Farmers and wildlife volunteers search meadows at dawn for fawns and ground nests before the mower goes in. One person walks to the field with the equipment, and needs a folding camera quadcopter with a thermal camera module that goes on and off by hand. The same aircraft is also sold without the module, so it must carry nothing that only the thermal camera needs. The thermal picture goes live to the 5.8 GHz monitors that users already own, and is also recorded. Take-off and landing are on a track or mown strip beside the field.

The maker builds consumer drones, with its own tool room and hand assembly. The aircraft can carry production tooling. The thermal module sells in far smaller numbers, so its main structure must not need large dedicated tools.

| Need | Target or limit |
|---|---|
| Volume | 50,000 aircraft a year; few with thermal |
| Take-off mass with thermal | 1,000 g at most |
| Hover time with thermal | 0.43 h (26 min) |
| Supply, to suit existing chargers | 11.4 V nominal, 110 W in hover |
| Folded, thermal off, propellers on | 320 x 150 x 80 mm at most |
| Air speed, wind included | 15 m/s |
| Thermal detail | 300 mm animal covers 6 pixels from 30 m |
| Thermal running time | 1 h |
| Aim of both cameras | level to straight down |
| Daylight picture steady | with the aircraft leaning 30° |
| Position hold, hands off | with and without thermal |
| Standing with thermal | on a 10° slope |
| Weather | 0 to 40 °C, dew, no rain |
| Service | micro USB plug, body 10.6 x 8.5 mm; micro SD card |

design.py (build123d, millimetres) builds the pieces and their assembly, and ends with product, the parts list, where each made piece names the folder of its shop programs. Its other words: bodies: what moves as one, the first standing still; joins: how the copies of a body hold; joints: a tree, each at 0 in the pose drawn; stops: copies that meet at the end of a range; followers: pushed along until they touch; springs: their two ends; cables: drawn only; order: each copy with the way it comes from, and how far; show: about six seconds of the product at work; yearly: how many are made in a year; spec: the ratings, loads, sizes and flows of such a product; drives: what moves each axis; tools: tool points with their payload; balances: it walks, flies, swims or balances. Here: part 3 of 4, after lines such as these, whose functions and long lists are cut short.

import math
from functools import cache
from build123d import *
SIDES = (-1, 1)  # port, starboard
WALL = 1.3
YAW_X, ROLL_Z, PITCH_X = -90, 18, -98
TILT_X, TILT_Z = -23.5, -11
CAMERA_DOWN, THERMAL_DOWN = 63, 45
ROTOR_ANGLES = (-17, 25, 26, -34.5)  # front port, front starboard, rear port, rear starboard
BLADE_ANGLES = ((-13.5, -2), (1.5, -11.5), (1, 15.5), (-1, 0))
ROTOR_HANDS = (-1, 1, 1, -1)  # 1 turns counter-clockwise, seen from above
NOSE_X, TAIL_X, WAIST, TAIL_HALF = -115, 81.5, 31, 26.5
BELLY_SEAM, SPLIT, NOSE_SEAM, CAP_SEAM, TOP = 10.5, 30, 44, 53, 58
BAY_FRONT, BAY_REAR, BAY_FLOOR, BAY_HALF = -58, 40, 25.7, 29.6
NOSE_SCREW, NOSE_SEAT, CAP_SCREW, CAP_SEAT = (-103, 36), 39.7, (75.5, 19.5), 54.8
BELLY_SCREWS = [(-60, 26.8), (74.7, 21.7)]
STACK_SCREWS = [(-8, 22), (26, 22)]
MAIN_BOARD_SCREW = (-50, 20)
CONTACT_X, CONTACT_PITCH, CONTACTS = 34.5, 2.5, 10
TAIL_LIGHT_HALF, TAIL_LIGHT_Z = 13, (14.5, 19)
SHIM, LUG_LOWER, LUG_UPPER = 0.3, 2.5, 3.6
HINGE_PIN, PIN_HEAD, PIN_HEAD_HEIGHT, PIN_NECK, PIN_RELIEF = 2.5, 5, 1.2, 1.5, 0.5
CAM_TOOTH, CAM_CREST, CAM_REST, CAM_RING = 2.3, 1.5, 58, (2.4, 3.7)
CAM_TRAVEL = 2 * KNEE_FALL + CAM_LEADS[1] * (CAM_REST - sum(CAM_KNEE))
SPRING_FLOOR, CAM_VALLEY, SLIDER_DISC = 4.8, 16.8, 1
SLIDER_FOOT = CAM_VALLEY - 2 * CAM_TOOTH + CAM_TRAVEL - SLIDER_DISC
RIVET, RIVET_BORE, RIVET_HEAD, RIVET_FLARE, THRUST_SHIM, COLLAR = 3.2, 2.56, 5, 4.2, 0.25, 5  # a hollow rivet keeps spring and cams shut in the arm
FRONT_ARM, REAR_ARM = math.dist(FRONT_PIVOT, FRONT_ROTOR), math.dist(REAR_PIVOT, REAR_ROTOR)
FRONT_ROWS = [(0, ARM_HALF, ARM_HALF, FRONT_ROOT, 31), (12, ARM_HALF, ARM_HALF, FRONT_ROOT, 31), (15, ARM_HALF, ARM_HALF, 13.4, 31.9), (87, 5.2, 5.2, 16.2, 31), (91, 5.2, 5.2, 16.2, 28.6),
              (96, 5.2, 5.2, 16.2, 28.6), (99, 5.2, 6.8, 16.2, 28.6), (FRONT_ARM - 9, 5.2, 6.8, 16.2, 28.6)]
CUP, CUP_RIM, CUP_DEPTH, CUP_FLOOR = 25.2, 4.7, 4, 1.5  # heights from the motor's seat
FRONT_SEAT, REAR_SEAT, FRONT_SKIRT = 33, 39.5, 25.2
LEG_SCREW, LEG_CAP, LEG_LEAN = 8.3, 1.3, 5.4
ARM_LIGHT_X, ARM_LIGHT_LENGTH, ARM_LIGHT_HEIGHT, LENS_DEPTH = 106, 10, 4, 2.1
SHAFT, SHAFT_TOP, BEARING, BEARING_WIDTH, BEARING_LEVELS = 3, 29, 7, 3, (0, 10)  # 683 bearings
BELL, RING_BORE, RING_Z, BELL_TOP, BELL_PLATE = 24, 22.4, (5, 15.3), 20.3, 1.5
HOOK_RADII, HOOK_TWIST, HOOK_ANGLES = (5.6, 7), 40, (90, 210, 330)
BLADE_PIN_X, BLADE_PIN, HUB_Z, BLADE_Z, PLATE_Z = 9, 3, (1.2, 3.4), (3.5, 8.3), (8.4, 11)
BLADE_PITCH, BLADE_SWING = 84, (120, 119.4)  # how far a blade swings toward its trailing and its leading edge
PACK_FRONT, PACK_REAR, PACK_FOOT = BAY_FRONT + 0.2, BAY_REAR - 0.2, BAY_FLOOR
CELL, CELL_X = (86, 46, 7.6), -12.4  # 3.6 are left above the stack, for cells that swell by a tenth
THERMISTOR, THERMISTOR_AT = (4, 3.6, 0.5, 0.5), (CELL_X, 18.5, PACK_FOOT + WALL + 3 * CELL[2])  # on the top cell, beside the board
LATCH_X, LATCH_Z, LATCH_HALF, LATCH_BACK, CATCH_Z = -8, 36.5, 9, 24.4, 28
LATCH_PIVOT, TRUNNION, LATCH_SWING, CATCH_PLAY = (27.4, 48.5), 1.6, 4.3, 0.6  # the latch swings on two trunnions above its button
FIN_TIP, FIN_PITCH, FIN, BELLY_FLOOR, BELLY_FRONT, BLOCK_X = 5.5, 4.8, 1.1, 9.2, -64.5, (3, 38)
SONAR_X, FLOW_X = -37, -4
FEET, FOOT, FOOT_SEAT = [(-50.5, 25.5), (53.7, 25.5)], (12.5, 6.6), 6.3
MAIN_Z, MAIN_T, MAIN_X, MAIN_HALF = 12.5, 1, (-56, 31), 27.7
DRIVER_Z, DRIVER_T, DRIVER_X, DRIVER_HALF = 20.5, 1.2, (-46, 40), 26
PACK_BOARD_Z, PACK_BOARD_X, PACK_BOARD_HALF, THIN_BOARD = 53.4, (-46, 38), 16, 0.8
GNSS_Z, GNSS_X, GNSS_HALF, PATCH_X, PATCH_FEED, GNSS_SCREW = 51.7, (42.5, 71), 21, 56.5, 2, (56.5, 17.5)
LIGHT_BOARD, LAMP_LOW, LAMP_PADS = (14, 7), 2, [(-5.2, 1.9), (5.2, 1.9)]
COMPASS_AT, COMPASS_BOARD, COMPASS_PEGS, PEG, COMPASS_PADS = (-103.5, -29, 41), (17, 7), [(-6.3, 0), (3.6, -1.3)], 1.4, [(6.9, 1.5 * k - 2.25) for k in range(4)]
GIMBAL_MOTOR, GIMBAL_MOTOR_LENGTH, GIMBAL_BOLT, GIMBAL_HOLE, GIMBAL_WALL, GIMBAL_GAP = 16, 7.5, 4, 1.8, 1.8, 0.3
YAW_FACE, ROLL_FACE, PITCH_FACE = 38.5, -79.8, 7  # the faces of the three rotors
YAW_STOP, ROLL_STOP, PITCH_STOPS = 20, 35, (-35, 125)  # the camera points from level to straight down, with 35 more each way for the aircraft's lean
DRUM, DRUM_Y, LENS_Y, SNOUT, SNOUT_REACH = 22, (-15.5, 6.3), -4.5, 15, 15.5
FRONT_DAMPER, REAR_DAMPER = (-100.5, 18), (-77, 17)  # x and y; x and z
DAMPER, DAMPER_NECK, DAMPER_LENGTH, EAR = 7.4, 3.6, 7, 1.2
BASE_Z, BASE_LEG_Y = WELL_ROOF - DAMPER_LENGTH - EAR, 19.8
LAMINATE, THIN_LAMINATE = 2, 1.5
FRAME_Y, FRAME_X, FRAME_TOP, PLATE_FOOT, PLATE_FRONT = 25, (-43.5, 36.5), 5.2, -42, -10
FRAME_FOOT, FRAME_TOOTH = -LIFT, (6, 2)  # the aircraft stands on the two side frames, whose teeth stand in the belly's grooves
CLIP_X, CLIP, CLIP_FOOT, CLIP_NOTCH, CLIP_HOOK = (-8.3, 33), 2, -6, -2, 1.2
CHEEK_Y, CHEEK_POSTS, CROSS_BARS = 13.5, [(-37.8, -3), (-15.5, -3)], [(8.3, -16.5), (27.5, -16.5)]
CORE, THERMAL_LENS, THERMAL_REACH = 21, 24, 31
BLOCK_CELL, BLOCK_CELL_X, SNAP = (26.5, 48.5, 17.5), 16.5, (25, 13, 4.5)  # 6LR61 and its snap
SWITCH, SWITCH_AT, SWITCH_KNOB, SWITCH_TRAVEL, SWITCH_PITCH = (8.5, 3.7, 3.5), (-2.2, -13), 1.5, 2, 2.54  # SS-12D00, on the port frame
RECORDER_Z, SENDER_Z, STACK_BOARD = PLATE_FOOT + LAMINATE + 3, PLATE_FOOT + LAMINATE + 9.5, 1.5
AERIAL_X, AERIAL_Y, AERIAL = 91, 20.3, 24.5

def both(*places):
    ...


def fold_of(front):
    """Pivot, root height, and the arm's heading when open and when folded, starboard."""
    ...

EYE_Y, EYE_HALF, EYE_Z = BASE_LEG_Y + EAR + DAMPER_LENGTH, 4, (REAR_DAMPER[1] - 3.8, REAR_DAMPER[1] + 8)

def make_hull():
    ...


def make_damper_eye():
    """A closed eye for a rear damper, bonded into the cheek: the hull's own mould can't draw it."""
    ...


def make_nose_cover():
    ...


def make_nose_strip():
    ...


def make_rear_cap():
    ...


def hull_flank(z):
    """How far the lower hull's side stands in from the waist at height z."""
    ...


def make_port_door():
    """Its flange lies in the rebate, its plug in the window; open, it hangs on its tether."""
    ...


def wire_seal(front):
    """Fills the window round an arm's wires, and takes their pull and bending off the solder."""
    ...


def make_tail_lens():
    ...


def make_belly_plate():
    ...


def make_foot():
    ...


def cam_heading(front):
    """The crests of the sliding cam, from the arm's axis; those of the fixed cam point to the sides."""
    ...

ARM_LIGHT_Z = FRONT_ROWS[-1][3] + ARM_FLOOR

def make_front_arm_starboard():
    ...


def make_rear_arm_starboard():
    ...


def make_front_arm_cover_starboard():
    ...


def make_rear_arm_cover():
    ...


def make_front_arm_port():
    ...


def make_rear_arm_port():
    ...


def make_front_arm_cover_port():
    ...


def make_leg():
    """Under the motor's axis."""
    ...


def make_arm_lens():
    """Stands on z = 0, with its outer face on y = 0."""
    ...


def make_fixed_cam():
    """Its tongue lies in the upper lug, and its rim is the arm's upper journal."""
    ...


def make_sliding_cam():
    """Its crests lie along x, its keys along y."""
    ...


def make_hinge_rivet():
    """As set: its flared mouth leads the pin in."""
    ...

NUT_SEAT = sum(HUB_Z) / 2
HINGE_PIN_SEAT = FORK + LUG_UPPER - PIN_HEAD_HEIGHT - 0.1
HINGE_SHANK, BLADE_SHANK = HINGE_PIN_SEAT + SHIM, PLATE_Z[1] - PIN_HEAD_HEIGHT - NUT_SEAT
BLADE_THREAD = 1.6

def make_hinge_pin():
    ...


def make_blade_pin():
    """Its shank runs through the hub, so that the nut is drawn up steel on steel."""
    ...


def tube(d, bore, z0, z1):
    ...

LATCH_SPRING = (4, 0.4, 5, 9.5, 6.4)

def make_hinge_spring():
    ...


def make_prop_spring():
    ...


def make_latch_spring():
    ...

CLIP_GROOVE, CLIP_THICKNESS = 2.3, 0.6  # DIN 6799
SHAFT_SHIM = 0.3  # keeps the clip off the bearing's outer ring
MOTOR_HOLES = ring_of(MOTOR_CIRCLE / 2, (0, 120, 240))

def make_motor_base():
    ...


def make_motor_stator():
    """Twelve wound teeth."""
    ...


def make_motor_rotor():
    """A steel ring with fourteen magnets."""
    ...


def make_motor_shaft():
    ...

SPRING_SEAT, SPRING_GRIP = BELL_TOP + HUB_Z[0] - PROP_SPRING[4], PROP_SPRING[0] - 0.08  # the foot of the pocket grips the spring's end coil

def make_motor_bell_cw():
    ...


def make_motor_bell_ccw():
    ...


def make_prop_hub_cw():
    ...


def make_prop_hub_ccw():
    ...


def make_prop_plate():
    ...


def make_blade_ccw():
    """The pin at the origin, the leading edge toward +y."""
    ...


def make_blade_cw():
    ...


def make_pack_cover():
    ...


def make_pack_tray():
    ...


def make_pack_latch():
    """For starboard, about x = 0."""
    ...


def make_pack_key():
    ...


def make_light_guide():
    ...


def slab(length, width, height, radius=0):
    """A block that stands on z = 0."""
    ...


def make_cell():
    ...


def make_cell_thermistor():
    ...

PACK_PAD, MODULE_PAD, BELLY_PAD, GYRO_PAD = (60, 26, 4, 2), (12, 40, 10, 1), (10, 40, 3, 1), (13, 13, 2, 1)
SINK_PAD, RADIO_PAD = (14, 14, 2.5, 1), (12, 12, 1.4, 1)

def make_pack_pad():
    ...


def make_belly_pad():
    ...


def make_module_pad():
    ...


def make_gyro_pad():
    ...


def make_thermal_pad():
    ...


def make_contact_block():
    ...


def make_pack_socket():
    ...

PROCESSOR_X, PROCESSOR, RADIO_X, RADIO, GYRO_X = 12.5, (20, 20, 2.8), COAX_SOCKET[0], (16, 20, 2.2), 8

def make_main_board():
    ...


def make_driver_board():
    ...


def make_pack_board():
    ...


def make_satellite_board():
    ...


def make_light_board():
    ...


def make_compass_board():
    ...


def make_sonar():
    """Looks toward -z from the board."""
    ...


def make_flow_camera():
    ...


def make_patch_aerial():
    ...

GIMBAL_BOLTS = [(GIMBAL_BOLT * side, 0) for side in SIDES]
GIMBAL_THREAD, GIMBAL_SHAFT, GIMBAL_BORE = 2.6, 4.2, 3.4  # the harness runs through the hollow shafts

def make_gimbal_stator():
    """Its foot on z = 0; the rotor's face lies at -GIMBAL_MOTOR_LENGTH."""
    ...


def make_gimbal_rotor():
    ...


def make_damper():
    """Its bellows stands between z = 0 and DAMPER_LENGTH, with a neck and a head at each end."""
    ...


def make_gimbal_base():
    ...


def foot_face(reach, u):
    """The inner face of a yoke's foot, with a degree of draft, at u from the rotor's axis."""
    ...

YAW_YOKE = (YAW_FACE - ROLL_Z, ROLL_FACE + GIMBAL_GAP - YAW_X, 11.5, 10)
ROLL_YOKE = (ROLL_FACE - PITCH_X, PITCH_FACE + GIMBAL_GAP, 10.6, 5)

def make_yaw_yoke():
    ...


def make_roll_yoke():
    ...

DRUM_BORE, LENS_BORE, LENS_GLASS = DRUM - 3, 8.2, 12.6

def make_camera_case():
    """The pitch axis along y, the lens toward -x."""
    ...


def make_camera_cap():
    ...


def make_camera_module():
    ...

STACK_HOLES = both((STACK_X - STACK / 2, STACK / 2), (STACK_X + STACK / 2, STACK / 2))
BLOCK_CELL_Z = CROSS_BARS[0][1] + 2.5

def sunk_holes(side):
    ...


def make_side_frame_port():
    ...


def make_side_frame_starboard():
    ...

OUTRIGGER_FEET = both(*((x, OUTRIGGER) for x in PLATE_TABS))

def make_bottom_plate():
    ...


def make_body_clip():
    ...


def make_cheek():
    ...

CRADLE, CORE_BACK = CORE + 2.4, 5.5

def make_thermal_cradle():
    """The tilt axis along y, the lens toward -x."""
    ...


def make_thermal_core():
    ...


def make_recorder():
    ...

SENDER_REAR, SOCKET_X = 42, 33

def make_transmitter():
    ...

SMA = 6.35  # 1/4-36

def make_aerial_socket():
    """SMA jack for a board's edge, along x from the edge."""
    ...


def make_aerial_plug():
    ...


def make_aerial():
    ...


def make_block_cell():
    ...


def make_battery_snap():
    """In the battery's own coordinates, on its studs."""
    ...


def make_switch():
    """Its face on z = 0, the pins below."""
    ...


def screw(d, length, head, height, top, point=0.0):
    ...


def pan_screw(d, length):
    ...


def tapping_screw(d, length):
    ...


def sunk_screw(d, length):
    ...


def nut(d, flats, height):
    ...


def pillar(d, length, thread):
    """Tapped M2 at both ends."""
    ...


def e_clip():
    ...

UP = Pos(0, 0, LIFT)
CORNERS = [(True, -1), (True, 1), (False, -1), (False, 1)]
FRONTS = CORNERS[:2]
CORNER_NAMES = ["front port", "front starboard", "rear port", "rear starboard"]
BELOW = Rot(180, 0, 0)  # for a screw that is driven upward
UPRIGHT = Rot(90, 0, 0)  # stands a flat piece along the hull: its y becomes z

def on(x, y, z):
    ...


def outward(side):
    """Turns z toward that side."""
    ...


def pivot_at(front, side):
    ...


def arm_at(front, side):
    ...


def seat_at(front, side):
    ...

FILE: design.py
SEATS = [seat_at(*corner) for corner in CORNERS]
HUBS = [Pos(seat.position) * Pos(0, 0, BELL_TOP) * Rot(0, 0, angle) for seat, angle in zip(SEATS, ROTOR_ANGLES)]
BELLS = [hub * Pos(0, 0, -BELL_TOP) * Rot(0, 0, HOOK_TWIST * hand) for hub, hand in zip(HUBS, ROTOR_HANDS)]
PINS = [hub * Rot(0, 0, turn) * Pos(BLADE_PIN_X, 0, 0) for hub in HUBS for turn in (0, 180)]
SWINGS = [angle for pair in BLADE_ANGLES for angle in pair]
BLADES = [(pin * Rot(0, 0, swing), ROTOR_HANDS[k // 2]) for k, (pin, swing) in enumerate(zip(PINS, SWINGS))]
LEGS = [arm_at(*corner) * Pos(FRONT_ARM, 0, 0) for corner in FRONTS]
LINK_AERIALS = [leg * Pos(-2.2, 3.1 * side, 13.6) * Rot(0, 0, 90 - 90 * side) * Rot(90 - LEG_LEAN, 0, 0) for leg, side in zip(LEGS, SIDES)]
ARM_LIGHTS = [arm_at(True, side) * Pos(ARM_LIGHT_X, (0.05 - FRONT_ROWS[-1][2]) * side, ARM_LIGHT_Z) * Rot(0, 0, 90 - 90 * side) for side in SIDES]
TAIL_LAMP = TAIL_X - hull_flank(TAIL_LIGHT_Z[0]) - LENS_DEPTH
LAMPS = [*(light * Pos(0, LENS_DEPTH + THIN_BOARD, ARM_LIGHT_HEIGHT / 2) * UPRIGHT for light in ARM_LIGHTS), on(TAIL_LAMP - THIN_BOARD, 0, sum(TAIL_LIGHT_Z) / 2) * Rot(0, 0, 90) * UPRIGHT]
LATCHES = [on(LATCH_X, 0, 0) * Rot(0, 0, 90 - 90 * side) for side in SIDES]
CAMERA = on(PITCH_X, 0, ROLL_Z) * Rot(0, -CAMERA_DOWN, 0)
THERMAL = on(TILT_X, 0, TILT_Z) * Rot(0, -THERMAL_DOWN, 0)
YAW_YOKE_AT = on(ROLL_FACE + GIMBAL_GAP, 0, ROLL_Z) * Location(Plane((0, 0, 0), x_dir=(0, 0, 1), z_dir=(1, 0, 0)))
ROLL_YOKE_AT = on(PITCH_X, PITCH_FACE + GIMBAL_GAP, ROLL_Z) * outward(1)
GIMBAL_FEET = [on(YAW_X, 0, YAW_FACE + GIMBAL_MOTOR_LENGTH), *(place * Pos(0, 0, GIMBAL_MOTOR_LENGTH - GIMBAL_GAP) for place in (YAW_YOKE_AT, ROLL_YOKE_AT))]
GIMBAL_BELLS = [GIMBAL_FEET[0], GIMBAL_FEET[1] * Rot(0, 0, 90), CAMERA * Pos(0, PITCH_FACE + GIMBAL_MOTOR_LENGTH, 0) * outward(1)]
ROTOR_SCREWS = [*(place * Pos(foot_face(reach, u), 0, u - ahead) * Rot(0, -90, 0) for place, (reach, ahead, *_) in ((YAW_YOKE_AT, YAW_YOKE), (ROLL_YOKE_AT, ROLL_YOKE)) for u, _ in GIMBAL_BOLTS),
                *(GIMBAL_BELLS[2] * Pos(x, y, -GIMBAL_MOTOR_LENGTH - GIMBAL_WALL) * BELOW for x, y in GIMBAL_BOLTS)]
AERIAL_AT = on(SOCKET_X + 3, AERIAL_Y, SENDER_Z + STACK_BOARD / 2)
BLOCK_CELL_AT, PAD_TOP = on(BLOCK_CELL_X, 0.5, BLOCK_CELL_Z), FIN_TIP + 1.3
SWITCH_FACE = on(SWITCH_AT[0], -FRAME_Y, SWITCH_AT[1]) * outward(-1)
WIRE_SEALS = [on(0, (WAIST - 1.25) * side, 0) for side in SIDES]
STANDOFF, POST_LENGTH = DRIVER_Z - MAIN_Z - MAIN_T, FRAME_Y - CHEEK_Y - THIN_LAMINATE
SENDER_GAP = SENDER_Z - RECORDER_Z - STACK_BOARD


def copies(piece, places):
    return [place * piece for place in places]


def handed(places, hand):
    return [place for place, turns in zip(places, ROTOR_HANDS) if turns == hand]


if __name__ == "__main__":
    stack = both(*STACK_SCREWS)
    pan_m2x4, pan_m2x6, tapping_2x8, tapping_17x6 = pan_screw(2, 4), pan_screw(2, 6), tapping_screw(2, 8), tapping_screw(1.7, 6)
    assembly = Compound(children=[
        UP * make_hull(),  # Hull-1
        UP * make_nose_cover(),  # Nose cover-1
        UP * make_nose_strip(),  # Nose strip-1
        UP * make_rear_cap(),  # Rear cap-1
        UP * make_belly_plate(),  # Belly plate-1
        UP * make_port_door(),  # Port door-1
        UP * make_tail_lens(),  # Tail lens-1
        *copies(make_foot(), [on(x, y, 0) for x, y in both(*FEET)]),  # Foot
        *copies(tapping_17x6, [on(x, y, NOSE_SEAT) * BELOW for x, y in both(NOSE_SCREW)]),  # Nose screw
        *copies(tapping_2x8, [on(x, y, CAP_SEAT) for x, y in both(CAP_SCREW)]),  # Cap screw
        *copies(tapping_2x8, [on(x, y, BELLY_SEAM - 2) * BELOW for x, y in both(*BELLY_SCREWS)]),  # Belly screw
        # Arms and hinges
        arm_at(True, -1) * make_front_arm_port(),  # Front arm port-1
        arm_at(True, 1) * make_front_arm_starboard(),  # Front arm starboard-1
        arm_at(False, -1) * make_rear_arm_port(),  # Rear arm port-1
        arm_at(False, 1) * make_rear_arm_starboard(),  # Rear arm starboard-1
        arm_at(True, -1) * make_front_arm_cover_port(),  # Front arm cover port-1
        arm_at(True, 1) * make_front_arm_cover_starboard(),  # Front arm cover starboard-1
        *copies(make_rear_arm_cover(), [arm_at(False, side) for side in SIDES]),  # Rear arm cover
        *copies(make_leg(), LEGS),  # Leg
        *copies(tapping_screw(1.7, 5), [leg * Pos(0, LEG_SCREW * side, FRONT_SEAT - CUP_DEPTH - WALL) * BELOW for leg in LEGS for side in SIDES]),  # Leg screw
        *copies(slab(4.5, 18, 0.4), LINK_AERIALS),  # Link aerial
        *copies(make_arm_lens(), ARM_LIGHTS),  # Arm lens
        *copies(make_light_board(), [lamp * Pos(0, LIGHT_BOARD[1] / 2 - LAMP_LOW, 0) for lamp in LAMPS]),  # Light board
        *copies(make_hinge_pin(), [pivot_at(*c) * Pos(0, 0, HINGE_PIN_SEAT) for c in CORNERS]),  # Hinge pin
        *copies(tube(3, 2, -LUG_LOWER, 0), [pivot_at(*c) * Pos(0, 0, -SHIM) for c in CORNERS]),  # Hinge insert
        *copies(make_hinge_rivet(), [pivot_at(*c) for c in CORNERS]),  # Hinge rivet
        *copies(tube(RIVET_HEAD + 0.5, RIVET + 0.1, 0, THRUST_SHIM), [pivot_at(*c) for c in CORNERS]),  # Hinge shim
        *copies(make_hinge_spring(), [pivot_at(*c) * Pos(0, 0, SPRING_FLOOR) for c in CORNERS]),  # Hinge spring
        *copies(make_sliding_cam(), [pivot_at(front, side) * Rot(0, 0, (fold_of(front)[2] + cam_heading(front)) * side) for front, side in CORNERS]),  # Sliding cam
        *copies(make_fixed_cam(), [pivot_at(*c) for c in CORNERS]),  # Fixed cam
        *copies(wire_seal(True), WIRE_SEALS),  # Front wire seal
        *copies(wire_seal(False), WIRE_SEALS),  # Rear wire seal
        # Motors
        *copies(make_motor_base(), SEATS),  # Motor base
        *copies(make_motor_stator(), SEATS),  # Motor stator
        *copies(tube(BEARING, 4.3, 0, BEARING_WIDTH), [seat * Pos(0, 0, z) for seat in SEATS for z in BEARING_LEVELS]),  # Bearing outer ring
        *copies(tube(4.3, SHAFT, 0, BEARING_WIDTH), [seat * Pos(0, 0, z) for seat in SEATS for z in BEARING_LEVELS]),  # Bearing inner ring
        *copies(pan_m2x4, [seat * Pos(x, y, -1.5) * BELOW for seat in SEATS for x, y in MOTOR_HOLES]),  # Motor screw, thread lock
        *copies(make_motor_shaft(), BELLS),  # Motor shaft
        *copies(make_motor_bell_cw(), handed(BELLS, -1)),  # Motor bell CW
        *copies(make_motor_bell_ccw(), handed(BELLS, 1)),  # Motor bell CCW
        *copies(make_motor_rotor(), BELLS),  # Motor rotor
        *copies(tube(4.2, SHAFT + 0.05, -SHAFT_SHIM, 0), BELLS),  # Shaft shim
        *copies(e_clip(), [bell * Pos(0, 0, -SHAFT_SHIM - CLIP_THICKNESS - 0.03) for bell in BELLS]),  # Shaft clip
        # Propellers
        *copies(make_prop_spring(), [bell * Pos(0, 0, SPRING_SEAT) for bell in BELLS]),  # Propeller spring
        *copies(make_prop_hub_cw(), handed(HUBS, -1)),  # Propeller hub CW
        *copies(make_prop_hub_ccw(), handed(HUBS, 1)),  # Propeller hub CCW
        *copies(make_prop_plate(), HUBS),  # Propeller plate
        *copies(make_blade_cw(), [place for place, hand in BLADES if hand < 0]),  # Propeller blade CW
        *copies(make_blade_ccw(), [place for place, hand in BLADES if hand > 0]),  # Propeller blade CCW
        *copies(make_blade_pin(), [pin * Pos(0, 0, PLATE_Z[1] - PIN_HEAD_HEIGHT) for pin in PINS]),  # Blade pin
        *copies(nut(2, 4, 1.6), [pin * Pos(0, 0, NUT_SEAT - 1.6) * Rot(0, 0, 30) for pin in PINS]),  # Blade nut, thread lock
        # Boards and sensors
        on(0, 0, DRIVER_Z) * make_driver_board(),  # Driver board-1
        on(CONTACT_X, 0, DRIVER_Z + DRIVER_T) * make_contact_block(),  # Contact block-1

        *copies(pan_m2x6, [on(x, y, BAY_FLOOR - 1.8) for x, y in stack]),  # Bay screw
        *copies(nut(2, 3.5, STANDOFF), [on(x, y, MAIN_Z + MAIN_T) for x, y in stack]),  # Standoff
        on(0, 0, MAIN_Z) * make_main_board(),  # Main board-1
        *copies(pan_m2x4, [on(x, y, MAIN_Z) * BELOW for x, y in stack]),  # Board screw
        *copies(tapping_2x8, [on(x, y, MAIN_Z) * BELOW for x, y in both(MAIN_BOARD_SCREW)]),  # Board front screw
        on(PROCESSOR_X, 0, MAIN_Z - PROCESSOR[2]) * slab(*PROCESSOR),  # Video processor-1
        on(PROCESSOR_X, 0, MAIN_Z - PROCESSOR[2] - SINK_PAD[2]) * make_thermal_pad(),  # Thermal pad-1
        on(RADIO_X, 0, MAIN_Z - RADIO[2]) * slab(*RADIO),  # Radio module-1
        on(RADIO_X, 0, MAIN_Z - RADIO[2] - RADIO_PAD[2]) * slab(*RADIO_PAD),  # Radio pad-1
        on(SONAR_X, 0, MAIN_Z) * make_sonar(),  # Ultrasonic ranger-1
        on(FLOW_X, 0, MAIN_Z) * make_flow_camera(),  # Flow camera-1
        on(GYRO_X, 0, MAIN_Z + MAIN_T) * make_gyro_pad(),  # Gyro pad-1
        on(GYRO_X, 0, MAIN_Z + MAIN_T + GYRO_PAD[2]) * slab(12, 12, 2.5, 1),  # Inertial unit-1
        on(0, 0, GNSS_Z) * make_satellite_board(),  # Satellite board-1
        on(PATCH_X, 0, GNSS_Z + THIN_BOARD) * make_patch_aerial(),  # Patch aerial-1
        *copies(tapping_screw(1.7, 5), [on(x, y, GNSS_Z) * BELOW for x, y in both(GNSS_SCREW)]),  # Satellite screw
        on(*COMPASS_AT) * make_compass_board(),  # Compass board-1
        # Flight battery
        UP * make_pack_tray(),  # Pack tray-1
        UP * make_pack_cover(),  # Pack cover-1
        *copies(make_cell(), [on(CELL_X, 0, PACK_FOOT + WALL + k * CELL[2]) for k in range(3)]),  # Cell
        on(*THERMISTOR_AT) * make_cell_thermistor(),  # Cell thermistor-1
        on(CELL_X, 0, PACK_BOARD_Z - PACK_PAD[2]) * make_pack_pad(),  # Pack pad-1
        on(0, 0, PACK_BOARD_Z) * make_pack_board(),  # Pack board-1
        on(CONTACT_X, 0, PACK_FOOT + WALL) * make_pack_socket(),  # Pack socket-1
        UP * make_pack_key(),  # Power button-1
        UP * make_light_guide(),  # Light guide-1
        *copies(make_pack_latch(), LATCHES),  # Pack latch
        *copies(make_latch_spring(), [latch * Pos(0, LATCH_BACK + 0.15, LATCH_Z) * outward(1) for latch in LATCHES]),  # Latch spring
        # Gimbal
        UP * make_gimbal_base(),  # Gimbal base-1
        *copies(make_damper(), [*(on(x, y, BASE_Z + EAR) for x, y in both(FRONT_DAMPER)), *(on(REAR_DAMPER[0], (BASE_LEG_Y + EAR) * side, REAR_DAMPER[1]) * outward(side) for side in SIDES)]),  # Damper
        *copies(make_damper_eye(), [on(REAR_DAMPER[0], y, REAR_DAMPER[1]) * UPRIGHT for y in (-EYE_Y, EYE_Y + EAR)]),  # Damper eye
        *copies(make_gimbal_stator(), GIMBAL_FEET),  # Gimbal stator
        *copies(make_gimbal_rotor(), GIMBAL_BELLS),  # Gimbal rotor
        *copies(pan_screw(1.6, 4), [foot * Pos(x, y, GIMBAL_WALL) for foot in GIMBAL_FEET for x, y in GIMBAL_BOLTS]),  # Stator screw
        *copies(pan_screw(1.6, 4), ROTOR_SCREWS),  # Rotor screw
        YAW_YOKE_AT * make_yaw_yoke(),  # Yaw yoke-1
        ROLL_YOKE_AT * make_roll_yoke(),  # Roll yoke-1
        CAMERA * make_camera_case(),  # Camera case-1
        CAMERA * Pos(0, DRUM_Y[0], 0) * outward(-1) * make_camera_cap(),  # Camera cap-1
        CAMERA * make_camera_module(),  # Daylight camera-1
        CAMERA * Pos(0.2 - SNOUT_REACH, LENS_Y, 0) * Rot(0, 90, 0) * slab(LENS_GLASS - 0.1, LENS_GLASS - 0.1, 1, LENS_GLASS / 2 - 0.05),  # Camera window-1
        # Thermal module
        on(0, 0, PLATE_FOOT) * make_bottom_plate(),  # Bottom plate-1
        *copies(tube(7, 2, 0, PLATE_FOOT - FRAME_FOOT), [on(x, y, FRAME_FOOT) for x, y in OUTRIGGER_FEET]),  # Outrigger foot
        *copies(pan_m2x6, [on(x, y, PLATE_FOOT + LAMINATE) for x, y in OUTRIGGER_FEET]),  # Outrigger screw
        on(0, -FRAME_Y, 0) * UPRIGHT * make_side_frame_port(),  # Side frame port-1
        on(0, FRAME_Y + LAMINATE, 0) * UPRIGHT * make_side_frame_starboard(),  # Side frame starboard-1
        *copies(make_body_clip(), [on(x - CLIP / 2, 0, 0) * Rot(0, 0, 90) * UPRIGHT for x in CLIP_X]),  # Body clip
        *copies(make_cheek(), [on(0, y, 0) * UPRIGHT for y in (-CHEEK_Y, CHEEK_Y + THIN_LAMINATE)]),  # Cheek
        *copies(tube(7, 2, 0, POST_LENGTH), [on(x, (CHEEK_Y + THIN_LAMINATE) * side, z) * outward(side) for side in SIDES for x, z in CHEEK_POSTS]),  # Cheek spacer
        *copies(pan_m2x6, [on(x, CHEEK_Y * side, z) * outward(-side) for side in SIDES for x, z in CHEEK_POSTS]),  # Cheek screw
        *copies(pillar(5, 2 * FRAME_Y, 6), [on(x, -FRAME_Y, z) * outward(1) for x, z in CROSS_BARS]),  # Cross bar
        *copies(sunk_screw(2, 6), [on(x, (FRAME_Y + LAMINATE) * side, z) * outward(side) for side in SIDES for x, z in sunk_holes(side)]),  # Frame screw
        *copies(pan_m2x6, [on(x, -FRAME_Y - LAMINATE, z) * outward(-1) for x, z in CROSS_BARS]),  # Bar screw
        THERMAL * make_thermal_cradle(),  # Thermal cradle-1
        THERMAL * make_thermal_core(),  # Thermal core-1
        *copies(tube(8, 2, 0, 2), [THERMAL * Pos(0, (CRADLE / 2 - 0.1) * side, 0) * outward(side) for side in SIDES]),  # Friction washer
        *copies(tube(5, 2.2, 0, 0.3), [THERMAL * Pos(0, (CHEEK_Y + THIN_LAMINATE) * side, 0) * outward(side) for side in SIDES]),  # Tilt washer
        *copies(pan_screw(2, 8), [THERMAL * Pos(0, (CHEEK_Y + THIN_LAMINATE + 0.3) * side, 0) * outward(side) for side in SIDES]),  # Tilt screw, thread lock
        *copies(screw(2.5, 16, 4.5, 2.5, 4.2), [on(x, y, PLATE_FOOT) * BELOW for x, y in STACK_HOLES]),  # Stack screw
        *copies(tube(5, 2.7, 0, 3), [on(x, y, PLATE_FOOT + LAMINATE) for x, y in STACK_HOLES]),  # Short spacer
        on(0, 0, RECORDER_Z) * make_recorder(),  # Recorder-1
        *copies(tube(5, 2.7, 0, SENDER_GAP), [on(x, y, RECORDER_Z + STACK_BOARD) for x, y in STACK_HOLES]),  # Long spacer
        on(0, 0, SENDER_Z) * make_transmitter(),  # Transmitter-1
        on(37.7, 3.8, SENDER_Z - 3) * slab(5.5, 9, 3),  # Transmitter plug-1
        *copies(nut(2.5, 5, 2), [on(x, y, SENDER_Z + STACK_BOARD) for x, y in STACK_HOLES]),  # Stack nut
        AERIAL_AT * make_aerial_socket(),  # Aerial socket-1
        AERIAL_AT * make_aerial_plug(),  # Aerial plug-1
        AERIAL_AT * make_aerial(),  # Mushroom aerial-1
        BLOCK_CELL_AT * make_block_cell(),  # Module battery-1
        BLOCK_CELL_AT * make_battery_snap(),  # Battery snap-1
        on(CLIP_X[0] + (CLIP + MODULE_PAD[0]) / 2, 0, PAD_TOP - MODULE_PAD[2]) * make_module_pad(),  # Battery pad-1
        on(CLIP_X[1] - CLIP / 2, 0, PAD_TOP - BELLY_PAD[0] / 2) * Rot(0, -90, 0) * make_belly_pad(),  # Belly pad-1
        SWITCH_FACE * make_switch(),  # Module switch-1
        SWITCH_FACE * Pos(-SWITCH_TRAVEL / 2, 0, -1) * slab(SWITCH_KNOB, SWITCH_KNOB, 4),  # Switch knob-1
    ])


# ---- The product

WHITE, GREY, BLACK, CARBON = "#ecedea plastic", "#b9bbba paint", "#1c1c1e plastic", "#2a2a2c plastic"
CORNER_ARMS = ["Front arm port-1", "Front arm starboard-1", "Rear arm port-1", "Rear arm starboard-1"]
CORNER_COVERS = ["Front arm cover port-1", "Front arm cover starboard-1", "Rear arm cover-1", "Rear arm cover-2"]
CORNER_SEALS = ["Front wire seal-1", "Front wire seal-2", "Rear wire seal-1", "Rear wire seal-2"]
HAND_NAMES = {-1: "CW", 1: "CCW"}
BLADE_NAMES = [f"Propeller blade {HAND_NAMES[hand]}-{sum(h == hand for _, h in BLADES[:k + 1])}" for k, (_, hand) in enumerate(BLADES)]
BELL_NAMES, HUB_NAMES = ([f"{piece} {HAND_NAMES[hand]}-{ROTOR_HANDS[:k + 1].count(hand)}" for k, hand in enumerate(ROTOR_HANDS)] for piece in ("Motor bell", "Propeller hub"))
X, Y, Z = [1, 0, 0], [0, 1, 0], [0, 0, 1]


def made(folder, material, finish, **more):
    return {"folder": folder, "material": material, "finish": finish, **more}


def bought(name, finish, material, grams, **more):
    return {"bought": name, "finish": finish, "material": material, "grams": grams, **more}


def thread(d, start, end, male=False, pitch=None):
    return {"male": male, "d": d, "pitch": pitch or {1.6: 0.35, 2: 0.4}[d], "from": list(start), "to": list(end)}


def named(piece, first, last=None):
    return [f"{piece}-{k}" for k in range(first, (last or first) + 1)]


def of(piece, k, each=1):
    """The copies of a piece that belong to corner or motor k."""
    return named(piece, k * each + 1, (k + 1) * each)


def point(place, x=0, y=0, z=0):
    return [round(v, 3) for v in (place * Pos(x, y, z)).position]


def way(place, x=0, y=0, z=0):
    return [round(v, 5) for v in (place * Pos(x, y, z)).position - place.position]


GIMBAL_MOTOR_NAME = "brushless gimbal motor 1105, 12 V 0.4 A, with two bearings and a magnetic encoder"
AERIAL_NAME = "5.8 GHz mushroom antenna with SMA plug, 50 ohm"
SENDER_NAME = "5.8 GHz video transmitter, 7 to 12 V 2 W, 25 mW, with SMA jack and 5 V outlet"
SWITCH_NAME = "slide switch SS-12D00, 50 V 0.5 A, with detent"
pieces = {
    "Hull": made("hull", "PC-ABS", WHITE),
    "Nose cover": made("nose_cover", "PC-ABS", WHITE),
    "Nose strip": made("nose_strip", "PC", "#101014 plastic"),
    "Rear cap": made("rear_cap", "PC-ABS", WHITE),
    "Belly plate": made("belly_plate", "aluminium A380", GREY),
    "Port door": made("port_door", "TPE", WHITE),
    "Tail lens": made("tail_lens", "PC", "#a9adb0 plastic"),
    "Foot": made("foot", "rubber EPDM", "#cfd0cc rubber"),
    "Front arm port": made("front_arm_port", "PA6-GF30", WHITE),
    "Front arm starboard": made("front_arm_starboard", "PA6-GF30", WHITE),
    "Rear arm port": made("rear_arm_port", "PA6-GF30", WHITE),
    "Rear arm starboard": made("rear_arm_starboard", "PA6-GF30", WHITE),
    "Front arm cover port": made("front_arm_cover_port", "PA6-GF30", WHITE),
    "Front arm cover starboard": made("front_arm_cover_starboard", "PA6-GF30", WHITE),
    "Rear arm cover": made("rear_arm_cover", "PA6-GF30", WHITE),
    "Leg": made("leg", "PA6-GF30", WHITE),
    "Arm lens": made("arm_lens", "PC", "#dfe2e4 plastic"),
    "Hinge pin": made("hinge_pin", "stainless steel 304", "stainless steel", threads=[thread(2, (0, 0, -HINGE_SHANK - PIN_RELIEF), (0, 0, -HINGE_SHANK - LUG_LOWER), True)]),
    "Hinge spring": made("hinge_spring", "spring steel", "steel"),
    "Sliding cam": made("sliding_cam", "stainless steel 420", "steel"),
    "Fixed cam": made("fixed_cam", "stainless steel 420", "steel"),
    "Motor base": made("motor_base", "aluminium A380", "aluminium"),
    "Motor shaft": made("motor_shaft", "stainless steel 303", "stainless steel"),
    "Motor bell CW": made("motor_bell_cw", "aluminium A380", "aluminium"),
    "Motor bell CCW": made("motor_bell_ccw", "aluminium A380", "aluminium"),
    "Propeller spring": made("prop_spring", "stainless steel 304", "steel"),
    "Propeller hub CW": made("prop_hub_cw", "PA6-GF30", WHITE),
    "Propeller hub CCW": made("prop_hub_ccw", "PA6-GF30", WHITE),
    "Propeller plate": made("prop_plate", "PA6-GF30", WHITE),
    "Propeller blade CW": made("blade_cw", "PA6-GF30", WHITE),
    "Propeller blade CCW": made("blade_ccw", "PA6-GF30", WHITE),
    "Blade pin": made("blade_pin", "stainless steel 304", "stainless steel", threads=[thread(2, (0, 0, -BLADE_SHANK - PIN_RELIEF), (0, 0, -BLADE_SHANK - BLADE_THREAD), True)]),
    "Driver board": made("driver_board", "FR4", "black"),
    "Main board": made("main_board", "FR4", "black"),
    "Pack board": made("pack_board", "FR4", "green"),
    "Satellite board": made("satellite_board", "FR4", "black"),
    "Compass board": made("compass_board", "FR4", "black"),
    "Light board": made("light_board", "FR4", "white"),
    "Gyro pad": made("gyro_pad", "foam", "black foam"),
    "Pack tray": made("pack_tray", "PC-ABS V0", WHITE),
    "Pack cover": made("pack_cover", "PC-ABS V0", WHITE),
    "Pack pad": made("pack_pad", "foam", "black foam"),
    "Power button": made("pack_key", "TPE", "#aeb2b5 plastic"),
    "Light guide": made("light_guide", "PC", "clear"),
    "Pack latch": made("pack_latch", "PC-ABS", "#c4c6c9 plastic"),
    "Latch spring": made("latch_spring", "stainless steel 304", "steel"),
    "Gimbal base": made("gimbal_base", "PA6-GF30", "#d4d5d2 plastic"),
    "Damper eye": made("damper_eye", "PC-ABS", WHITE),
    "Yaw yoke": made("yaw_yoke", "aluminium A380", "#d4d5d2 paint"),
    "Roll yoke": made("roll_yoke", "aluminium A380", "#d4d5d2 paint"),
    "Camera case": made("camera_case", "aluminium A380", "#d4d5d2 paint"),
    "Camera cap": made("camera_cap", "PC-ABS", "#d4d5d2 plastic"),
    "Bottom plate": made("bottom_plate", "phenolic laminate", CARBON),
    "Side frame port": made("side_frame_port", "phenolic laminate", CARBON),
    "Side frame starboard": made("side_frame_starboard", "phenolic laminate", CARBON),
    "Cheek": made("cheek", "phenolic laminate", CARBON),
    "Body clip": made("body_clip", "PA6", CARBON),
    "Thermal cradle": made("thermal_cradle", "PA6-GF30", "#55565a plastic"),
    "Battery pad": made("module_pad", "foam", "black foam"),
    "Belly pad": made("belly_pad", "foam", "black foam"),
    # All machine screws come with a patch of thread lock
    "Nose screw": {"bought": "TAPPING 1.7x6"},
    "Cap screw": {"bought": "TAPPING 2x8"},
    "Belly screw": {"bought": "TAPPING 2x8"},
    "Leg screw": {"bought": "TAPPING 1.7x5"},
    "Satellite screw": {"bought": "TAPPING 1.7x5"},
    "Board front screw": {"bought": "TAPPING 2x8"},
    "Hinge insert": {"bought": "INSERT M2x2.5"},
    "Motor screw, thread lock": {"bought": "ISO7045 M2x4", "finish": "blackened steel"},
    "Blade nut, thread lock": {"bought": "ISO4032 M2"},
    "Bay screw": {"bought": "ISO7045 M2x6"},
    "Board screw": {"bought": "ISO7045 M2x4"},
    "Stator screw": {"bought": "ISO7045 M1.6x4"},
    "Rotor screw": {"bought": "ISO7045 M1.6x4"},
    "Cheek screw": {"bought": "ISO7045 M2x6", "finish": "blackened steel"},
    "Outrigger screw": {"bought": "ISO7045 M2x6", "finish": "blackened steel"},
    "Frame screw": {"bought": "ISO10642 M2x6", "finish": "blackened steel"},
    "Bar screw": {"bought": "ISO7045 M2x6", "finish": "blackened steel"},
    "Tilt screw, thread lock": {"bought": "ISO7045 M2x8", "finish": "blackened steel"},
    "Tilt washer": {"bought": "NYLON M2"},
    "Stack screw": {"bought": "ISO4762 M2.5x16"},
    "Stack nut": {"bought": "ISO4032 M2.5"},
    "Shaft clip": {"bought": "DIN6799 2.3"},
    "Bearing outer ring": {"bought": "BEARING 683"},
    "Bearing inner ring": {"bought": "BEARING 683"},
    "Hinge rivet": bought("stainless tubular rivet 3.2 x 20", "stainless steel", "stainless steel 304", 0.45, set=True),
    "Hinge shim": bought("PTFE-faced bronze thrust washer 3.3 x 5.5 x 0.25", "bronze", "phosphor bronze", 0.03),
    "Shaft shim": bought("brass shim washer 3 x 4.2 x 0.3", "brass", "brass", 0.02),
    "Front wire seal": bought("bead of polyamide hot-melt resin, round six leads", "white plastic", "PA6", 0.03),
    "Rear wire seal": bought("bead of polyamide hot-melt resin, round three leads", "white plastic", "PA6", 0.03),
    "Link aerial": bought("2.4 and 5.8 GHz printed dipole antenna with coaxial lead", BLACK, "FR4", 0.07),
    "Motor stator": bought("frameless brushless outrunner motor kit 1907, 12 slots 14 poles, 1000 rpm/V, 11.4 V 8 A, sensorless", "copper", "steel", 13),
    "Motor rotor": bought("frameless brushless outrunner motor kit 1907, 12 slots 14 poles, 1000 rpm/V, 11.4 V 8 A, sensorless", "#77787c paint", "steel", 9),
    "Contact block": bought("battery blade header, 10 poles, 2.5 mm pitch, 7 A a blade", "gold", "brass", 1.5),
    "Pack socket": bought("battery blade socket, 10 poles, 2.5 mm pitch, 7 A a blade", BLACK, "PBT-GF30", 1.8),
    "Standoff": bought("brass standoff M2 x 7, tapped through", "brass", "brass", 0.4, threads=[thread(2, (0, 0, 0), (0, 0, STANDOFF))]),
    "Video processor": bought("shielded 4K video processor module 20 x 20, with its own DRAM, flash, clock and core supplies, 3.3 V 2 W", "steel", "FR4", 2.4),
    "Thermal pad": bought("silicone thermal gap pad 14 x 14 x 2.5, 3 W/mK", "#7f93a8 rubber", "silicone", 1.3),
    "Radio module": bought("shielded 2.4 and 5.8 GHz link radio module 16 x 20, with its own clock, amplifiers and filters, two 50 ohm ports, 3.3 V 2 W", "steel", "FR4", 1.6),
    "Radio pad": bought("silicone thermal gap pad 12 x 12 x 1.4, 3 W/mK", "#7f93a8 rubber", "silicone", 0.5),
    # Ranger and flow camera look down through the belly plate; with the module clipped on they are covered, and the aircraft holds its place by satellite
    "Ultrasonic ranger": bought("ultrasonic transducer 40 kHz, 10 mm", BLACK, "aluminium", 0.8),
    "Flow camera": bought("optical flow camera module, 3.3 V", BLACK, "PC", 0.4),
    "Inertial unit": bought("inertial unit with gyroscope, accelerometer and barometer, 3.3 V", "steel", "steel", 2.5),
    "Patch aerial": bought("ceramic GNSS patch antenna 25 x 25 x 4", "#d8c3a5 plastic", "ceramic", 9),
    "Cell": bought("lithium polymer pouch cell 3.8 V 4.5 Ah 17.1 Wh, 7.6 x 46 x 86", "aluminium", "aluminium", 76),
    "Cell thermistor": bought("film thermistor NTC 10k, B 3435, 0.5 thick, with two leads", "#b8741a plastic", "ceramic", 0.03),
    "Damper": bought("rubber gimbal damper, 7 mm", "#dcd9d2 rubber", "rubber", 0.3),
    "Gimbal stator": bought(GIMBAL_MOTOR_NAME, "copper", "steel", 3.2, threads=[thread(1.6, (x, y, 0), (x, y, -GIMBAL_THREAD)) for x, y in GIMBAL_BOLTS]),
    "Gimbal rotor": bought(GIMBAL_MOTOR_NAME, BLACK, "steel", 3, threads=[thread(1.6, (x, y, -GIMBAL_MOTOR_LENGTH), (x, y, GIMBAL_THREAD - GIMBAL_MOTOR_LENGTH)) for x, y in GIMBAL_BOLTS]),
    "Daylight camera": bought("camera module 12 MP 4K, 80 degree lens, with gyroscope, 3.3 V 0.5 W", BLACK, "PC", 3),
    "Camera window": bought("coated glass window 12.5 x 1", "#221c20 plastic", "glass", 0.3),  # it is clear inside a black border
    "Cheek spacer": bought("round spacer M2 x 10, 7 across, tapped through", BLACK, "PA6", 0.4, threads=[thread(2, (0, 0, 0), (0, 0, POST_LENGTH))]),
    "Outrigger foot": bought("round spacer M2 x 8, 7 across, tapped through", BLACK, "PA6", 0.3, threads=[thread(2, (0, 0, 0), (0, 0, PLATE_FOOT - FRAME_FOOT))]),
    "Cross bar": bought("aluminium standoff M2 x 50", "black paint", "aluminium", 2.5, threads=[thread(2, (0, 0, 0), (0, 0, 6)), thread(2, (0, 0, 2 * FRAME_Y), (0, 0, 2 * FRAME_Y - 6))]),
    "Thermal core": bought("thermal camera core 320 x 256, 12 um, 60 Hz, with 9.3 mm f/1.0 lens, 5 V 0.6 W", "#161618 paint", "aluminium", 23,
                           threads=[thread(2, (0, CORE / 2 * side, 0), (0, (CORE / 2 - 4) * side, 0)) for side in SIDES]),
    "Friction washer": bought("rubber washer 2 x 8 x 2", "black rubber", "rubber", 0.1),
    "Short spacer": bought("nylon spacer 2.7 x 5 x 3", BLACK, "PA6", 0.05),
    "Long spacer": bought("nylon spacer 2.7 x 5 x 5", BLACK, "PA6", 0.08),
    "Recorder": bought("video recorder board for micro SD, 5 V 1 W, 30.5 mm holes", "#15301f plastic", "FR4", 7),
    "Transmitter": bought(SENDER_NAME, "#1e8fe0 plastic", "FR4", 9),
    "Transmitter plug": bought(SENDER_NAME, "white plastic", "PA6", 0.2),
    "Aerial socket": bought(SENDER_NAME, "gold", "brass", 1.5, threads=[thread(SMA, (1.6, 0, 0), (8, 0, 0), True, 0.706)]),
    "Aerial plug": bought(AERIAL_NAME, "gold", "brass", 2.5, threads=[thread(SMA, (3, 0, 0), (8, 0, 0), pitch=0.706)]),
    "Mushroom aerial": bought(AERIAL_NAME, "#2b2b2d plastic", "ABS", 6),
    "Module battery": bought("rechargeable lithium polymer block 6LR61, 9 V 0.65 Ah, with protection, thermistor and USB charging socket", BLACK, "ABS", 27),
    "Battery snap": bought("snap connector for a 6LR61 block, T type, with two leads", BLACK, "PVC", 1.5),
    "Module switch": bought(SWITCH_NAME, "steel", "steel", 0.3),
    "Switch knob": bought(SWITCH_NAME, BLACK, "acetal (POM)", 0.02),
}

bodies = {"hull": ["Hull-1"]}
# The welds are ultrasonic. The module's clips hook over the belly plate's rim, and the foam pads on them draw them down on it
joins = [["Nose strip-1", "Hull-1", "glue"], ["Tail lens-1", "Hull-1", "glue"], ["Port door-1", "Hull-1", "snap"], ["Light board-3", "Tail lens-1", "glue"],
         *([foot, "Belly plate-1", "glue"] for foot in named("Foot", 1, 4)),
         ["Contact block-1", "Driver board-1", "solder"], ["Patch aerial-1", "Satellite board-1", "solder"],
         *([part, "Main board-1", "solder"] for part in ("Video processor-1", "Radio module-1", "Ultrasonic ranger-1", "Flow camera-1")), ["Compass board-1", "Hull-1", "glue"],
         ["Thermal pad-1", "Video processor-1", "glue"], ["Radio pad-1", "Radio module-1", "glue"], ["Gyro pad-1", "Main board-1", "glue"], ["Inertial unit-1", "Gyro pad-1", "glue"],
         ["Pack cover-1", "Pack tray-1", "weld"], ["Cell-1", "Pack tray-1", "glue"], ["Cell-2", "Cell-1", "glue"], ["Cell-3", "Cell-2", "glue"], ["Cell thermistor-1", "Cell-3", "glue"], ["Pack pad-1", "Cell-3", "glue"],
         ["Pack board-1", "Pack pad-1", "glue"], ["Pack socket-1", "Pack tray-1", "glue"], ["Power button-1", "Pack cover-1", "glue"], ["Light guide-1", "Pack cover-1", "glue"],
         *([damper, other, "snap"] for damper, mount in zip(named("Damper", 1, 4), ("Hull-1", "Hull-1", *named("Damper eye", 1, 2))) for other in ("Gimbal base-1", mount)),
         *([eye, "Hull-1", "glue"] for eye in named("Damper eye", 1, 2)),
         ["Camera cap-1", "Camera case-1", "glue"], ["Daylight camera-1", "Camera case-1", "glue"], ["Camera window-1", "Camera case-1", "glue"],
         *([clip, other, kind] for clip in named("Body clip", 1, 2) for other, kind in (("Side frame port-1", "glue"), ("Side frame starboard-1", "glue"), ("Belly plate-1", "snap"))),
         ["Battery pad-1", "Body clip-1", "glue"], ["Belly pad-1", "Body clip-2", "glue"], ["Battery snap-1", "Module battery-1", "snap"], ["Module switch-1", "Side frame port-1", "glue"]]
joints, stops, followers, springs, drives, groups, arm_steps, prop_steps = [], [], [], [], [], [], [], []


def put(names, direction, travel=20, **more):
    return {"put": [names] if isinstance(names, str) else names, "from": direction, "travel": travel, **more}


def first(name):
    return {"put": [name]}


DOWN = [0, 0, -1]


def fold_range(k):
    front, side = CORNERS[k]
    _, _, opened, folded = fold_of(front)
    return round((folded - opened) * side, 1)


def stowed(k):
    """Rotor and blades of corner k, set so that both blades trail beside the arm's line, away from the hinge in front and toward it at the rear."""
    front, side = CORNERS[k]
    heading = fold_of(front)[2] * side + (0 if front else 180)
    return {f"{CORNER_NAMES[k]} rotor": round(heading - 90 - ROTOR_ANGLES[k], 1), f"{CORNER_NAMES[k]} blade 1": 84 - BLADE_ANGLES[k][0], f"{CORNER_NAMES[k]} blade 2": -84 - BLADE_ANGLES[k][1]}


for k, ((front, side), name) in enumerate(zip(CORNERS, CORNER_NAMES)):
    n, pivot, seat = k + 1, pivot_at(front, side), SEATS[k]
    arm_name, cover_name, outers, inners = CORNER_ARMS[k], CORNER_COVERS[k], of("Bearing outer ring", k, 2), of("Bearing inner ring", k, 2)
    bell, hub = BELL_NAMES[k], HUB_NAMES[k]
    leg = [f"Leg-{n}", f"Link aerial-{n}", f"Arm lens-{n}", f"Light board-{n}", *of("Leg screw", k, 2)] if front else []
    bodies[f"{name} arm"] = [arm_name, cover_name, f"Hinge spring-{n}", f"Motor base-{n}", f"Motor stator-{n}", *outers, *of("Motor screw, thread lock", k, 3), *leg]
    bodies[f"{name} cam"] = [f"Sliding cam-{n}"]
    bodies[f"{name} rotor"] = [*(f"{piece}-{n}" for piece in ("Motor shaft", "Motor rotor", "Shaft shim", "Shaft clip", "Propeller spring", "Propeller plate")), bell, hub,
                               *inners, *of("Blade pin", k, 2), *of("Blade nut, thread lock", k, 2)]
    joins += [[cover_name, arm_name, "weld"], [f"Hinge insert-{n}", "Hull-1", "press"], [f"Motor stator-{n}", f"Motor base-{n}", "glue"], [f"Motor rotor-{n}", bell, "glue"],
              [f"Motor shaft-{n}", bell, "press"], [hub, bell, "snap"], *([ring, f"Motor base-{n}", "glue"] for ring in outers),
              *([ring, f"Motor shaft-{n}", "press"] for ring in inners), [f"Propeller spring-{n}", bell, "press"], [f"Hinge rivet-{n}", f"Fixed cam-{n}", "stake"], [CORNER_SEALS[k], "Hull-1", "glue"]]
    if front:
        joins += [[f"Link aerial-{n}", f"Leg-{n}", "glue"], [f"Arm lens-{n}", arm_name, "glue"], [f"Light board-{n}", f"Arm lens-{n}", "glue"]]
    after = {**stowed(k), **({**stowed(k + 2), f"{CORNER_NAMES[k + 2]} fold": fold_range(k + 2)} if front else stowed(k - 2))}
    joints += [{"name": f"{name} fold", "type": "hinge", "on": "hull", "moves": f"{name} arm", "at": point(pivot, z=9), "axis": Z, "range": sorted([0, fold_range(k)]), "after": after,
                "holds_by": [f"Sliding cam-{n}", f"Fixed cam-{n}"]},
               {"name": f"{name} cam", "type": "slide", "on": f"{name} arm", "moves": f"{name} cam", "at": point(pivot, z=SLIDER_FOOT), "axis": Z, "range": [-CAM_TRAVEL - 0.1, CAM_TOOTH - CAM_TRAVEL]},
               {"name": f"{name} rotor", "type": "hinge", "on": f"{name} arm", "moves": f"{name} rotor", "at": point(seat, z=6.5), "axis": Z}]
    stops += [{"joint": f"{name} fold", "at": at, "between": [arm_name, "Hull-1"]} for at in (0, fold_range(k))]
    followers.append({"joint": f"{name} cam", "between": [f"Sliding cam-{n}", f"Fixed cam-{n}"], "toward": 1})
    springs += [{"copy": f"Hinge spring-{n}", "from": [f"{name} arm", point(pivot, z=SPRING_FLOOR)], "to": [f"{name} cam", point(pivot, z=SLIDER_FOOT)]}]
    drives.append({"joint": f"{name} rotor", "by": [f"Motor stator-{n}", f"Motor rotor-{n}"], "rated": 0.045, "peak": 0.075, "speed": 54000})
    for b in range(2):
        blade, swing = f"{name} blade {b + 1}", BLADE_ANGLES[k][b]
        bodies[blade] = [BLADE_NAMES[2 * k + b]]
        ends = [-BLADE_SWING[ROTOR_HANDS[k] < 0] - swing, BLADE_SWING[ROTOR_HANDS[k] > 0] - swing]
        joints.append({"name": blade, "type": "hinge", "on": f"{name} rotor", "moves": blade, "at": point(PINS[2 * k + b], z=sum(BLADE_Z) / 2), "axis": Z, "range": ends, "holds_by": "load"})
        stops += [{"joint": blade, "at": at, "between": [BLADE_NAMES[2 * k + b], hub]} for at in ends]
    # Each bearing is pressed on by its inner ring, with the shaft's top on the anvil: the upper before the rotor goes into the base, the lower after
    groups += [{"group": f"bell {n}", "steps": [first(bell), put(f"Motor shaft-{n}", DOWN), put([outers[1], inners[1]], DOWN), put(f"Motor rotor-{n}", DOWN), put(f"Propeller spring-{n}", Z)]},
               {"group": f"motor {n}", "steps": [first(f"Motor base-{n}"), put(f"Motor stator-{n}", Z), put(f"@bell {n}", Z), put([outers[0], inners[0]], DOWN, 6),
                                                 put(f"Shaft shim-{n}", DOWN, 5), put(f"Shaft clip-{n}", way(BELLS[k], x=-1), 14)]}]
    steps = [first(arm_name), put(f"@motor {n}", Z), put(of("Motor screw, thread lock", k, 3), DOWN)]
    if front:
        groups += [{"group": f"light {n}", "steps": [first(f"Arm lens-{n}"), put(f"Light board-{n}", way(ARM_LIGHTS[k], y=1), 5)]},
                   {"group": f"leg {n}", "steps": [first(f"Leg-{n}"), put(f"Link aerial-{n}", Z, 30)]}]
        steps.append(put(f"@light {n}", DOWN))
    steps.append(put(cover_name, DOWN))
    if front:
        steps += [put(f"@leg {n}", DOWN), put(of("Leg screw", k, 2), DOWN, 35)]
    groups += [{"group": f"arm {n}", "steps": [*steps, put(f"Hinge spring-{n}", Z), put(f"Sliding cam-{n}", Z), put(f"Fixed cam-{n}", Z), put(f"Hinge shim-{n}", DOWN, 5), put(f"Hinge rivet-{n}", DOWN, 25)]},
               {"group": f"propeller {n}", "steps": [first(hub), put(of("Blade nut, thread lock", k, 2), DOWN, 6), put(BLADE_NAMES[2 * k:2 * k + 2], Z), put(f"Propeller plate-{n}", Z),
                                                     put(of("Blade pin", k, 2), Z)]}]
    arm_steps += [put(f"@arm {n}", [0, side, 0], 30), put(f"Hinge pin-{n}", Z, 45)]
    prop_steps.append(put(f"@propeller {n}", Z, turn={"at": point(seat), "axis": Z, "angle": HOOK_TWIST * ROTOR_HANDS[k]}))

bodies["pack"] = ["Pack tray-1", "Pack cover-1", *named("Cell", 1, 3), "Cell thermistor-1", "Pack pad-1", "Pack board-1", "Pack socket-1", "Power button-1", "Light guide-1", *named("Latch spring", 1, 2)]
joints.append({"name": "pack", "type": "slide", "on": "hull", "moves": "pack", "at": point(UP, CELL_X, 0, PACK_FOOT), "axis": Z, "range": [0, 30], "comes_out": True,
               "after": {"port latch": LATCH_SWING, "starboard latch": LATCH_SWING}, "holds_by": "hand"})  # seated, its two latches hook under the hull's catches; lifted, it is in the hand
stops.append({"joint": "pack", "at": 0, "between": ["Pack tray-1", "Hull-1"]})
for n, (side, name, latch) in enumerate(zip(SIDES, ("port latch", "starboard latch"), LATCHES), 1):
    bodies[name] = [f"Pack latch-{n}"]
    joints.append({"name": name, "type": "hinge", "on": "pack", "moves": name, "at": point(latch, 0, *LATCH_PIVOT), "axis": [-side, 0, 0], "range": [0, LATCH_SWING]})
    stops += [{"joint": name, "at": 0, "between": [f"Pack latch-{n}", "Pack cover-1"]}, {"joint": name, "at": LATCH_SWING, "between": [f"Pack latch-{n}", "Pack tray-1"]}]
    springs.append({"copy": f"Latch spring-{n}", "from": ["pack", point(latch, 0, LATCH_BACK + 0.15, LATCH_Z)], "to": [name, point(latch, 0, LATCH_BACK + 0.15 + LATCH_SPRING[4], LATCH_Z)]})

bodies["yaw"] = ["Gimbal rotor-1", *of("Rotor screw", 0, 2), "Yaw yoke-1", "Gimbal stator-2", *of("Stator screw", 1, 2)]
bodies["roll"] = ["Gimbal rotor-2", *of("Rotor screw", 1, 2), "Roll yoke-1", "Gimbal stator-3", *of("Stator screw", 2, 2)]
bodies["camera"] = ["Gimbal rotor-3", *of("Rotor screw", 2, 2), "Camera case-1", "Camera cap-1", "Daylight camera-1", "Camera window-1"]
bodies["thermal camera"] = ["Thermal core-1", "Thermal cradle-1", *named("Friction washer", 1, 2), *named("Tilt washer", 1, 2), *named("Tilt screw, thread lock", 1, 2)]
GIMBAL_LINKS = [("hull", "Gimbal base-1"), ("yaw", "Yaw yoke-1"), ("roll", "Roll yoke-1"), ("camera", "Camera case-1")]
for k, (name, axis, span) in enumerate((("gimbal yaw", Z, [-YAW_STOP, YAW_STOP]), ("gimbal roll", X, [-ROLL_STOP, ROLL_STOP]), ("gimbal pitch", Y, [CAMERA_DOWN - down for down in PITCH_STOPS[::-1]]))):
    (parent, fixed), (child, moving) = GIMBAL_LINKS[k:k + 2]
    joints.append({"name": name, "type": "hinge", "on": parent, "moves": child, "at": point(GIMBAL_FEET[k], z=-3), "axis": axis, "range": span})
    stops += [{"joint": name, "at": at, "between": [moving, fixed]} for at in span]
    drives.append({"joint": name, "by": [f"Gimbal stator-{k + 1}", f"Gimbal rotor-{k + 1}"], "rated": 0.006, "peak": 0.012, "speed": 100})
joints.append({"name": "thermal tilt", "type": "hinge", "on": "hull", "moves": "thermal camera", "at": point(THERMAL), "axis": Y, "range": [THERMAL_DOWN - 90, THERMAL_DOWN], "holds_by": ["Friction washer-1", "Cheek-1"]})
bodies["switch knob"] = ["Switch knob-1"]
joints.append({"name": "module switch", "type": "slide", "on": "hull", "moves": "switch knob", "at": point(SWITCH_FACE), "axis": X, "range": [0, SWITCH_TRAVEL], "holds_by": ["Switch knob-1", "Module switch-1"]})
stops += [{"joint": "module switch", "at": at, "between": ["Switch knob-1", "Module switch-1"]} for at in (0, SWITCH_TRAVEL)]

PORT = [0, -1, 0]
AHEAD = [-1, 0, 0]
groups += [
    {"group": "driver", "steps": [first("Driver board-1"), put("Contact block-1", Z)]},
    {"group": "main", "steps": [first("Main board-1"), put(["Video processor-1", "Radio module-1", "Ultrasonic ranger-1", "Flow camera-1"], DOWN), put(["Thermal pad-1", "Radio pad-1"], DOWN),
                                put("Gyro pad-1", Z), put("Inertial unit-1", Z)]},
    {"group": "belly", "steps": [first("Belly plate-1"), put(named("Foot", 1, 4), DOWN)]},
    {"group": "satellite", "steps": [first("Satellite board-1"), put("Patch aerial-1", Z)]},
    {"group": "cap", "steps": [first("Rear cap-1"), put("@satellite", DOWN), put(named("Satellite screw", 1, 2), DOWN)]},
    {"group": "gimbal", "steps": [
        first("Yaw yoke-1"), put(["Gimbal stator-1", "Gimbal rotor-1"], Z), put(of("Rotor screw", 0, 2), DOWN, 35), put(["Gimbal stator-2", "Gimbal rotor-2"], AHEAD, 30), put(of("Stator screw", 1, 2), X),
        put("Roll yoke-1", AHEAD, 30), put(of("Rotor screw", 1, 2), AHEAD, 35), put(["Gimbal stator-3", "Gimbal rotor-3"], PORT, 30), put(of("Stator screw", 2, 2), Y),
        put("Camera case-1", PORT, 30), put(of("Rotor screw", 2, 2), PORT, 30), {"put": ["Daylight camera-1"], "path": [way(CAMERA, x=6.4), [0, -30, 0]]}, put("Camera cap-1", PORT),
        put("Camera window-1", way(CAMERA, x=-1), 10), put("Gimbal base-1", Z, 45), put(of("Stator screw", 0, 2), Z), put(named("Damper", 1, 2), Z), put("Damper-3", PORT), put("Damper-4", Y),
        put("Damper eye-1", PORT, 6), put("Damper eye-2", Y, 6)]},
    {"group": "pack top", "steps": [first("Pack cover-1"), put(["Power button-1", "Light guide-1"], DOWN, 35), put("Pack latch-1", Y, 10), put("Pack latch-2", PORT, 10), put("Latch spring-1", Y, 10), put("Latch spring-2", PORT, 10)]},
    {"group": "pack", "steps": [first("Pack tray-1"), put("Pack socket-1", Z, 25), *(put(cell, Z, 25) for cell in named("Cell", 1, 3)), put("Cell thermistor-1", Z), put("Pack pad-1", Z), put("Pack board-1", Z), put("@pack top", Z, 35)]},
    {"group": "thermal", "steps": [
        first("Thermal cradle-1"), put("Thermal core-1", way(THERMAL, x=-1))]},

    *({"group": f"cheek {n}", "steps": [first(f"Cheek-{n}"), put(of("Cheek spacer", n - 1, 2), [0, side, 0]), put(of("Cheek screw", n - 1, 2), [0, -side, 0])]} for n, side in enumerate(SIDES, 1)),
    {"group": "tilt", "steps": [first("@thermal"), *(put(piece, [0, side, 0]) for n, side in enumerate(SIDES, 1) for piece in (f"Friction washer-{n}", f"@cheek {n}", f"Tilt washer-{n}", f"Tilt screw, thread lock-{n}"))]},
    {"group": "port frame", "steps": [first("Side frame port-1"), put(["Module switch-1", "Switch knob-1"], Y, 8)]},
    {"group": "module", "steps": [
        first("Bottom plate-1"), put(named("Stack screw", 1, 4), DOWN), put(named("Short spacer", 1, 4), Z), put("Recorder-1", Z), put(named("Long spacer", 1, 4), Z),
        put(["Transmitter-1", "Transmitter plug-1", "Aerial socket-1"], Z), put(named("Stack nut", 1, 4), Z), put("@port frame", PORT, 40), put(named("Cross bar", 1, 2), Y, 60), put(named("Bar screw", 1, 2), PORT),
        put("@tilt", Y, 60), put(named("Frame screw", 1, 2), PORT), put("Side frame starboard-1", Y, 40), put(named("Frame screw", 3, 6), Y), put(named("Outrigger foot", 1, 4), DOWN), put(named("Outrigger screw", 1, 4), Z), put(named("Body clip", 1, 2), Z),
        put("Battery pad-1", Z), put("Belly pad-1", Z), put("Module battery-1", Z, 30), put("Battery snap-1", PORT, 8), put(["Aerial plug-1", "Mushroom aerial-1"], X)]},
]
aircraft_steps = [first("Hull-1"), put(named("Hinge insert", 1, 4), DOWN, 25), *arm_steps, *({"put": [seal], "in_place": "poured"} for seal in CORNER_SEALS),
                  put("Tail lens-1", X, 8), {"put": ["Light board-3"], "path": [[-2, 0, 0], [0, 0, -20]]}, put("@driver", DOWN, 25), put(named("Standoff", 1, 4), DOWN), put(named("Bay screw", 1, 4), Z, 35),
                  put("@gimbal", DOWN, 55), put("Compass board-1", Z), put("Nose strip-1", AHEAD, 6), put("Nose cover-1", Z), put(named("Nose screw", 1, 2), DOWN), put("@cap", Z), put(named("Cap screw", 1, 2), Z),
                  put("@main", DOWN), put([*named("Board screw", 1, 4), *named("Board front screw", 1, 2)], DOWN), put("@belly", DOWN), put(named("Belly screw", 1, 4), DOWN), put("Port door-1", Y, 15)]
# Leads are laid and soldered as their pieces go in
# The main board goes in last, and the leads that hang out before and behind it are then plugged into its open underside
order = [*groups, *aircraft_steps, put("@pack", Z, 35), put("@module", DOWN), *prop_steps]
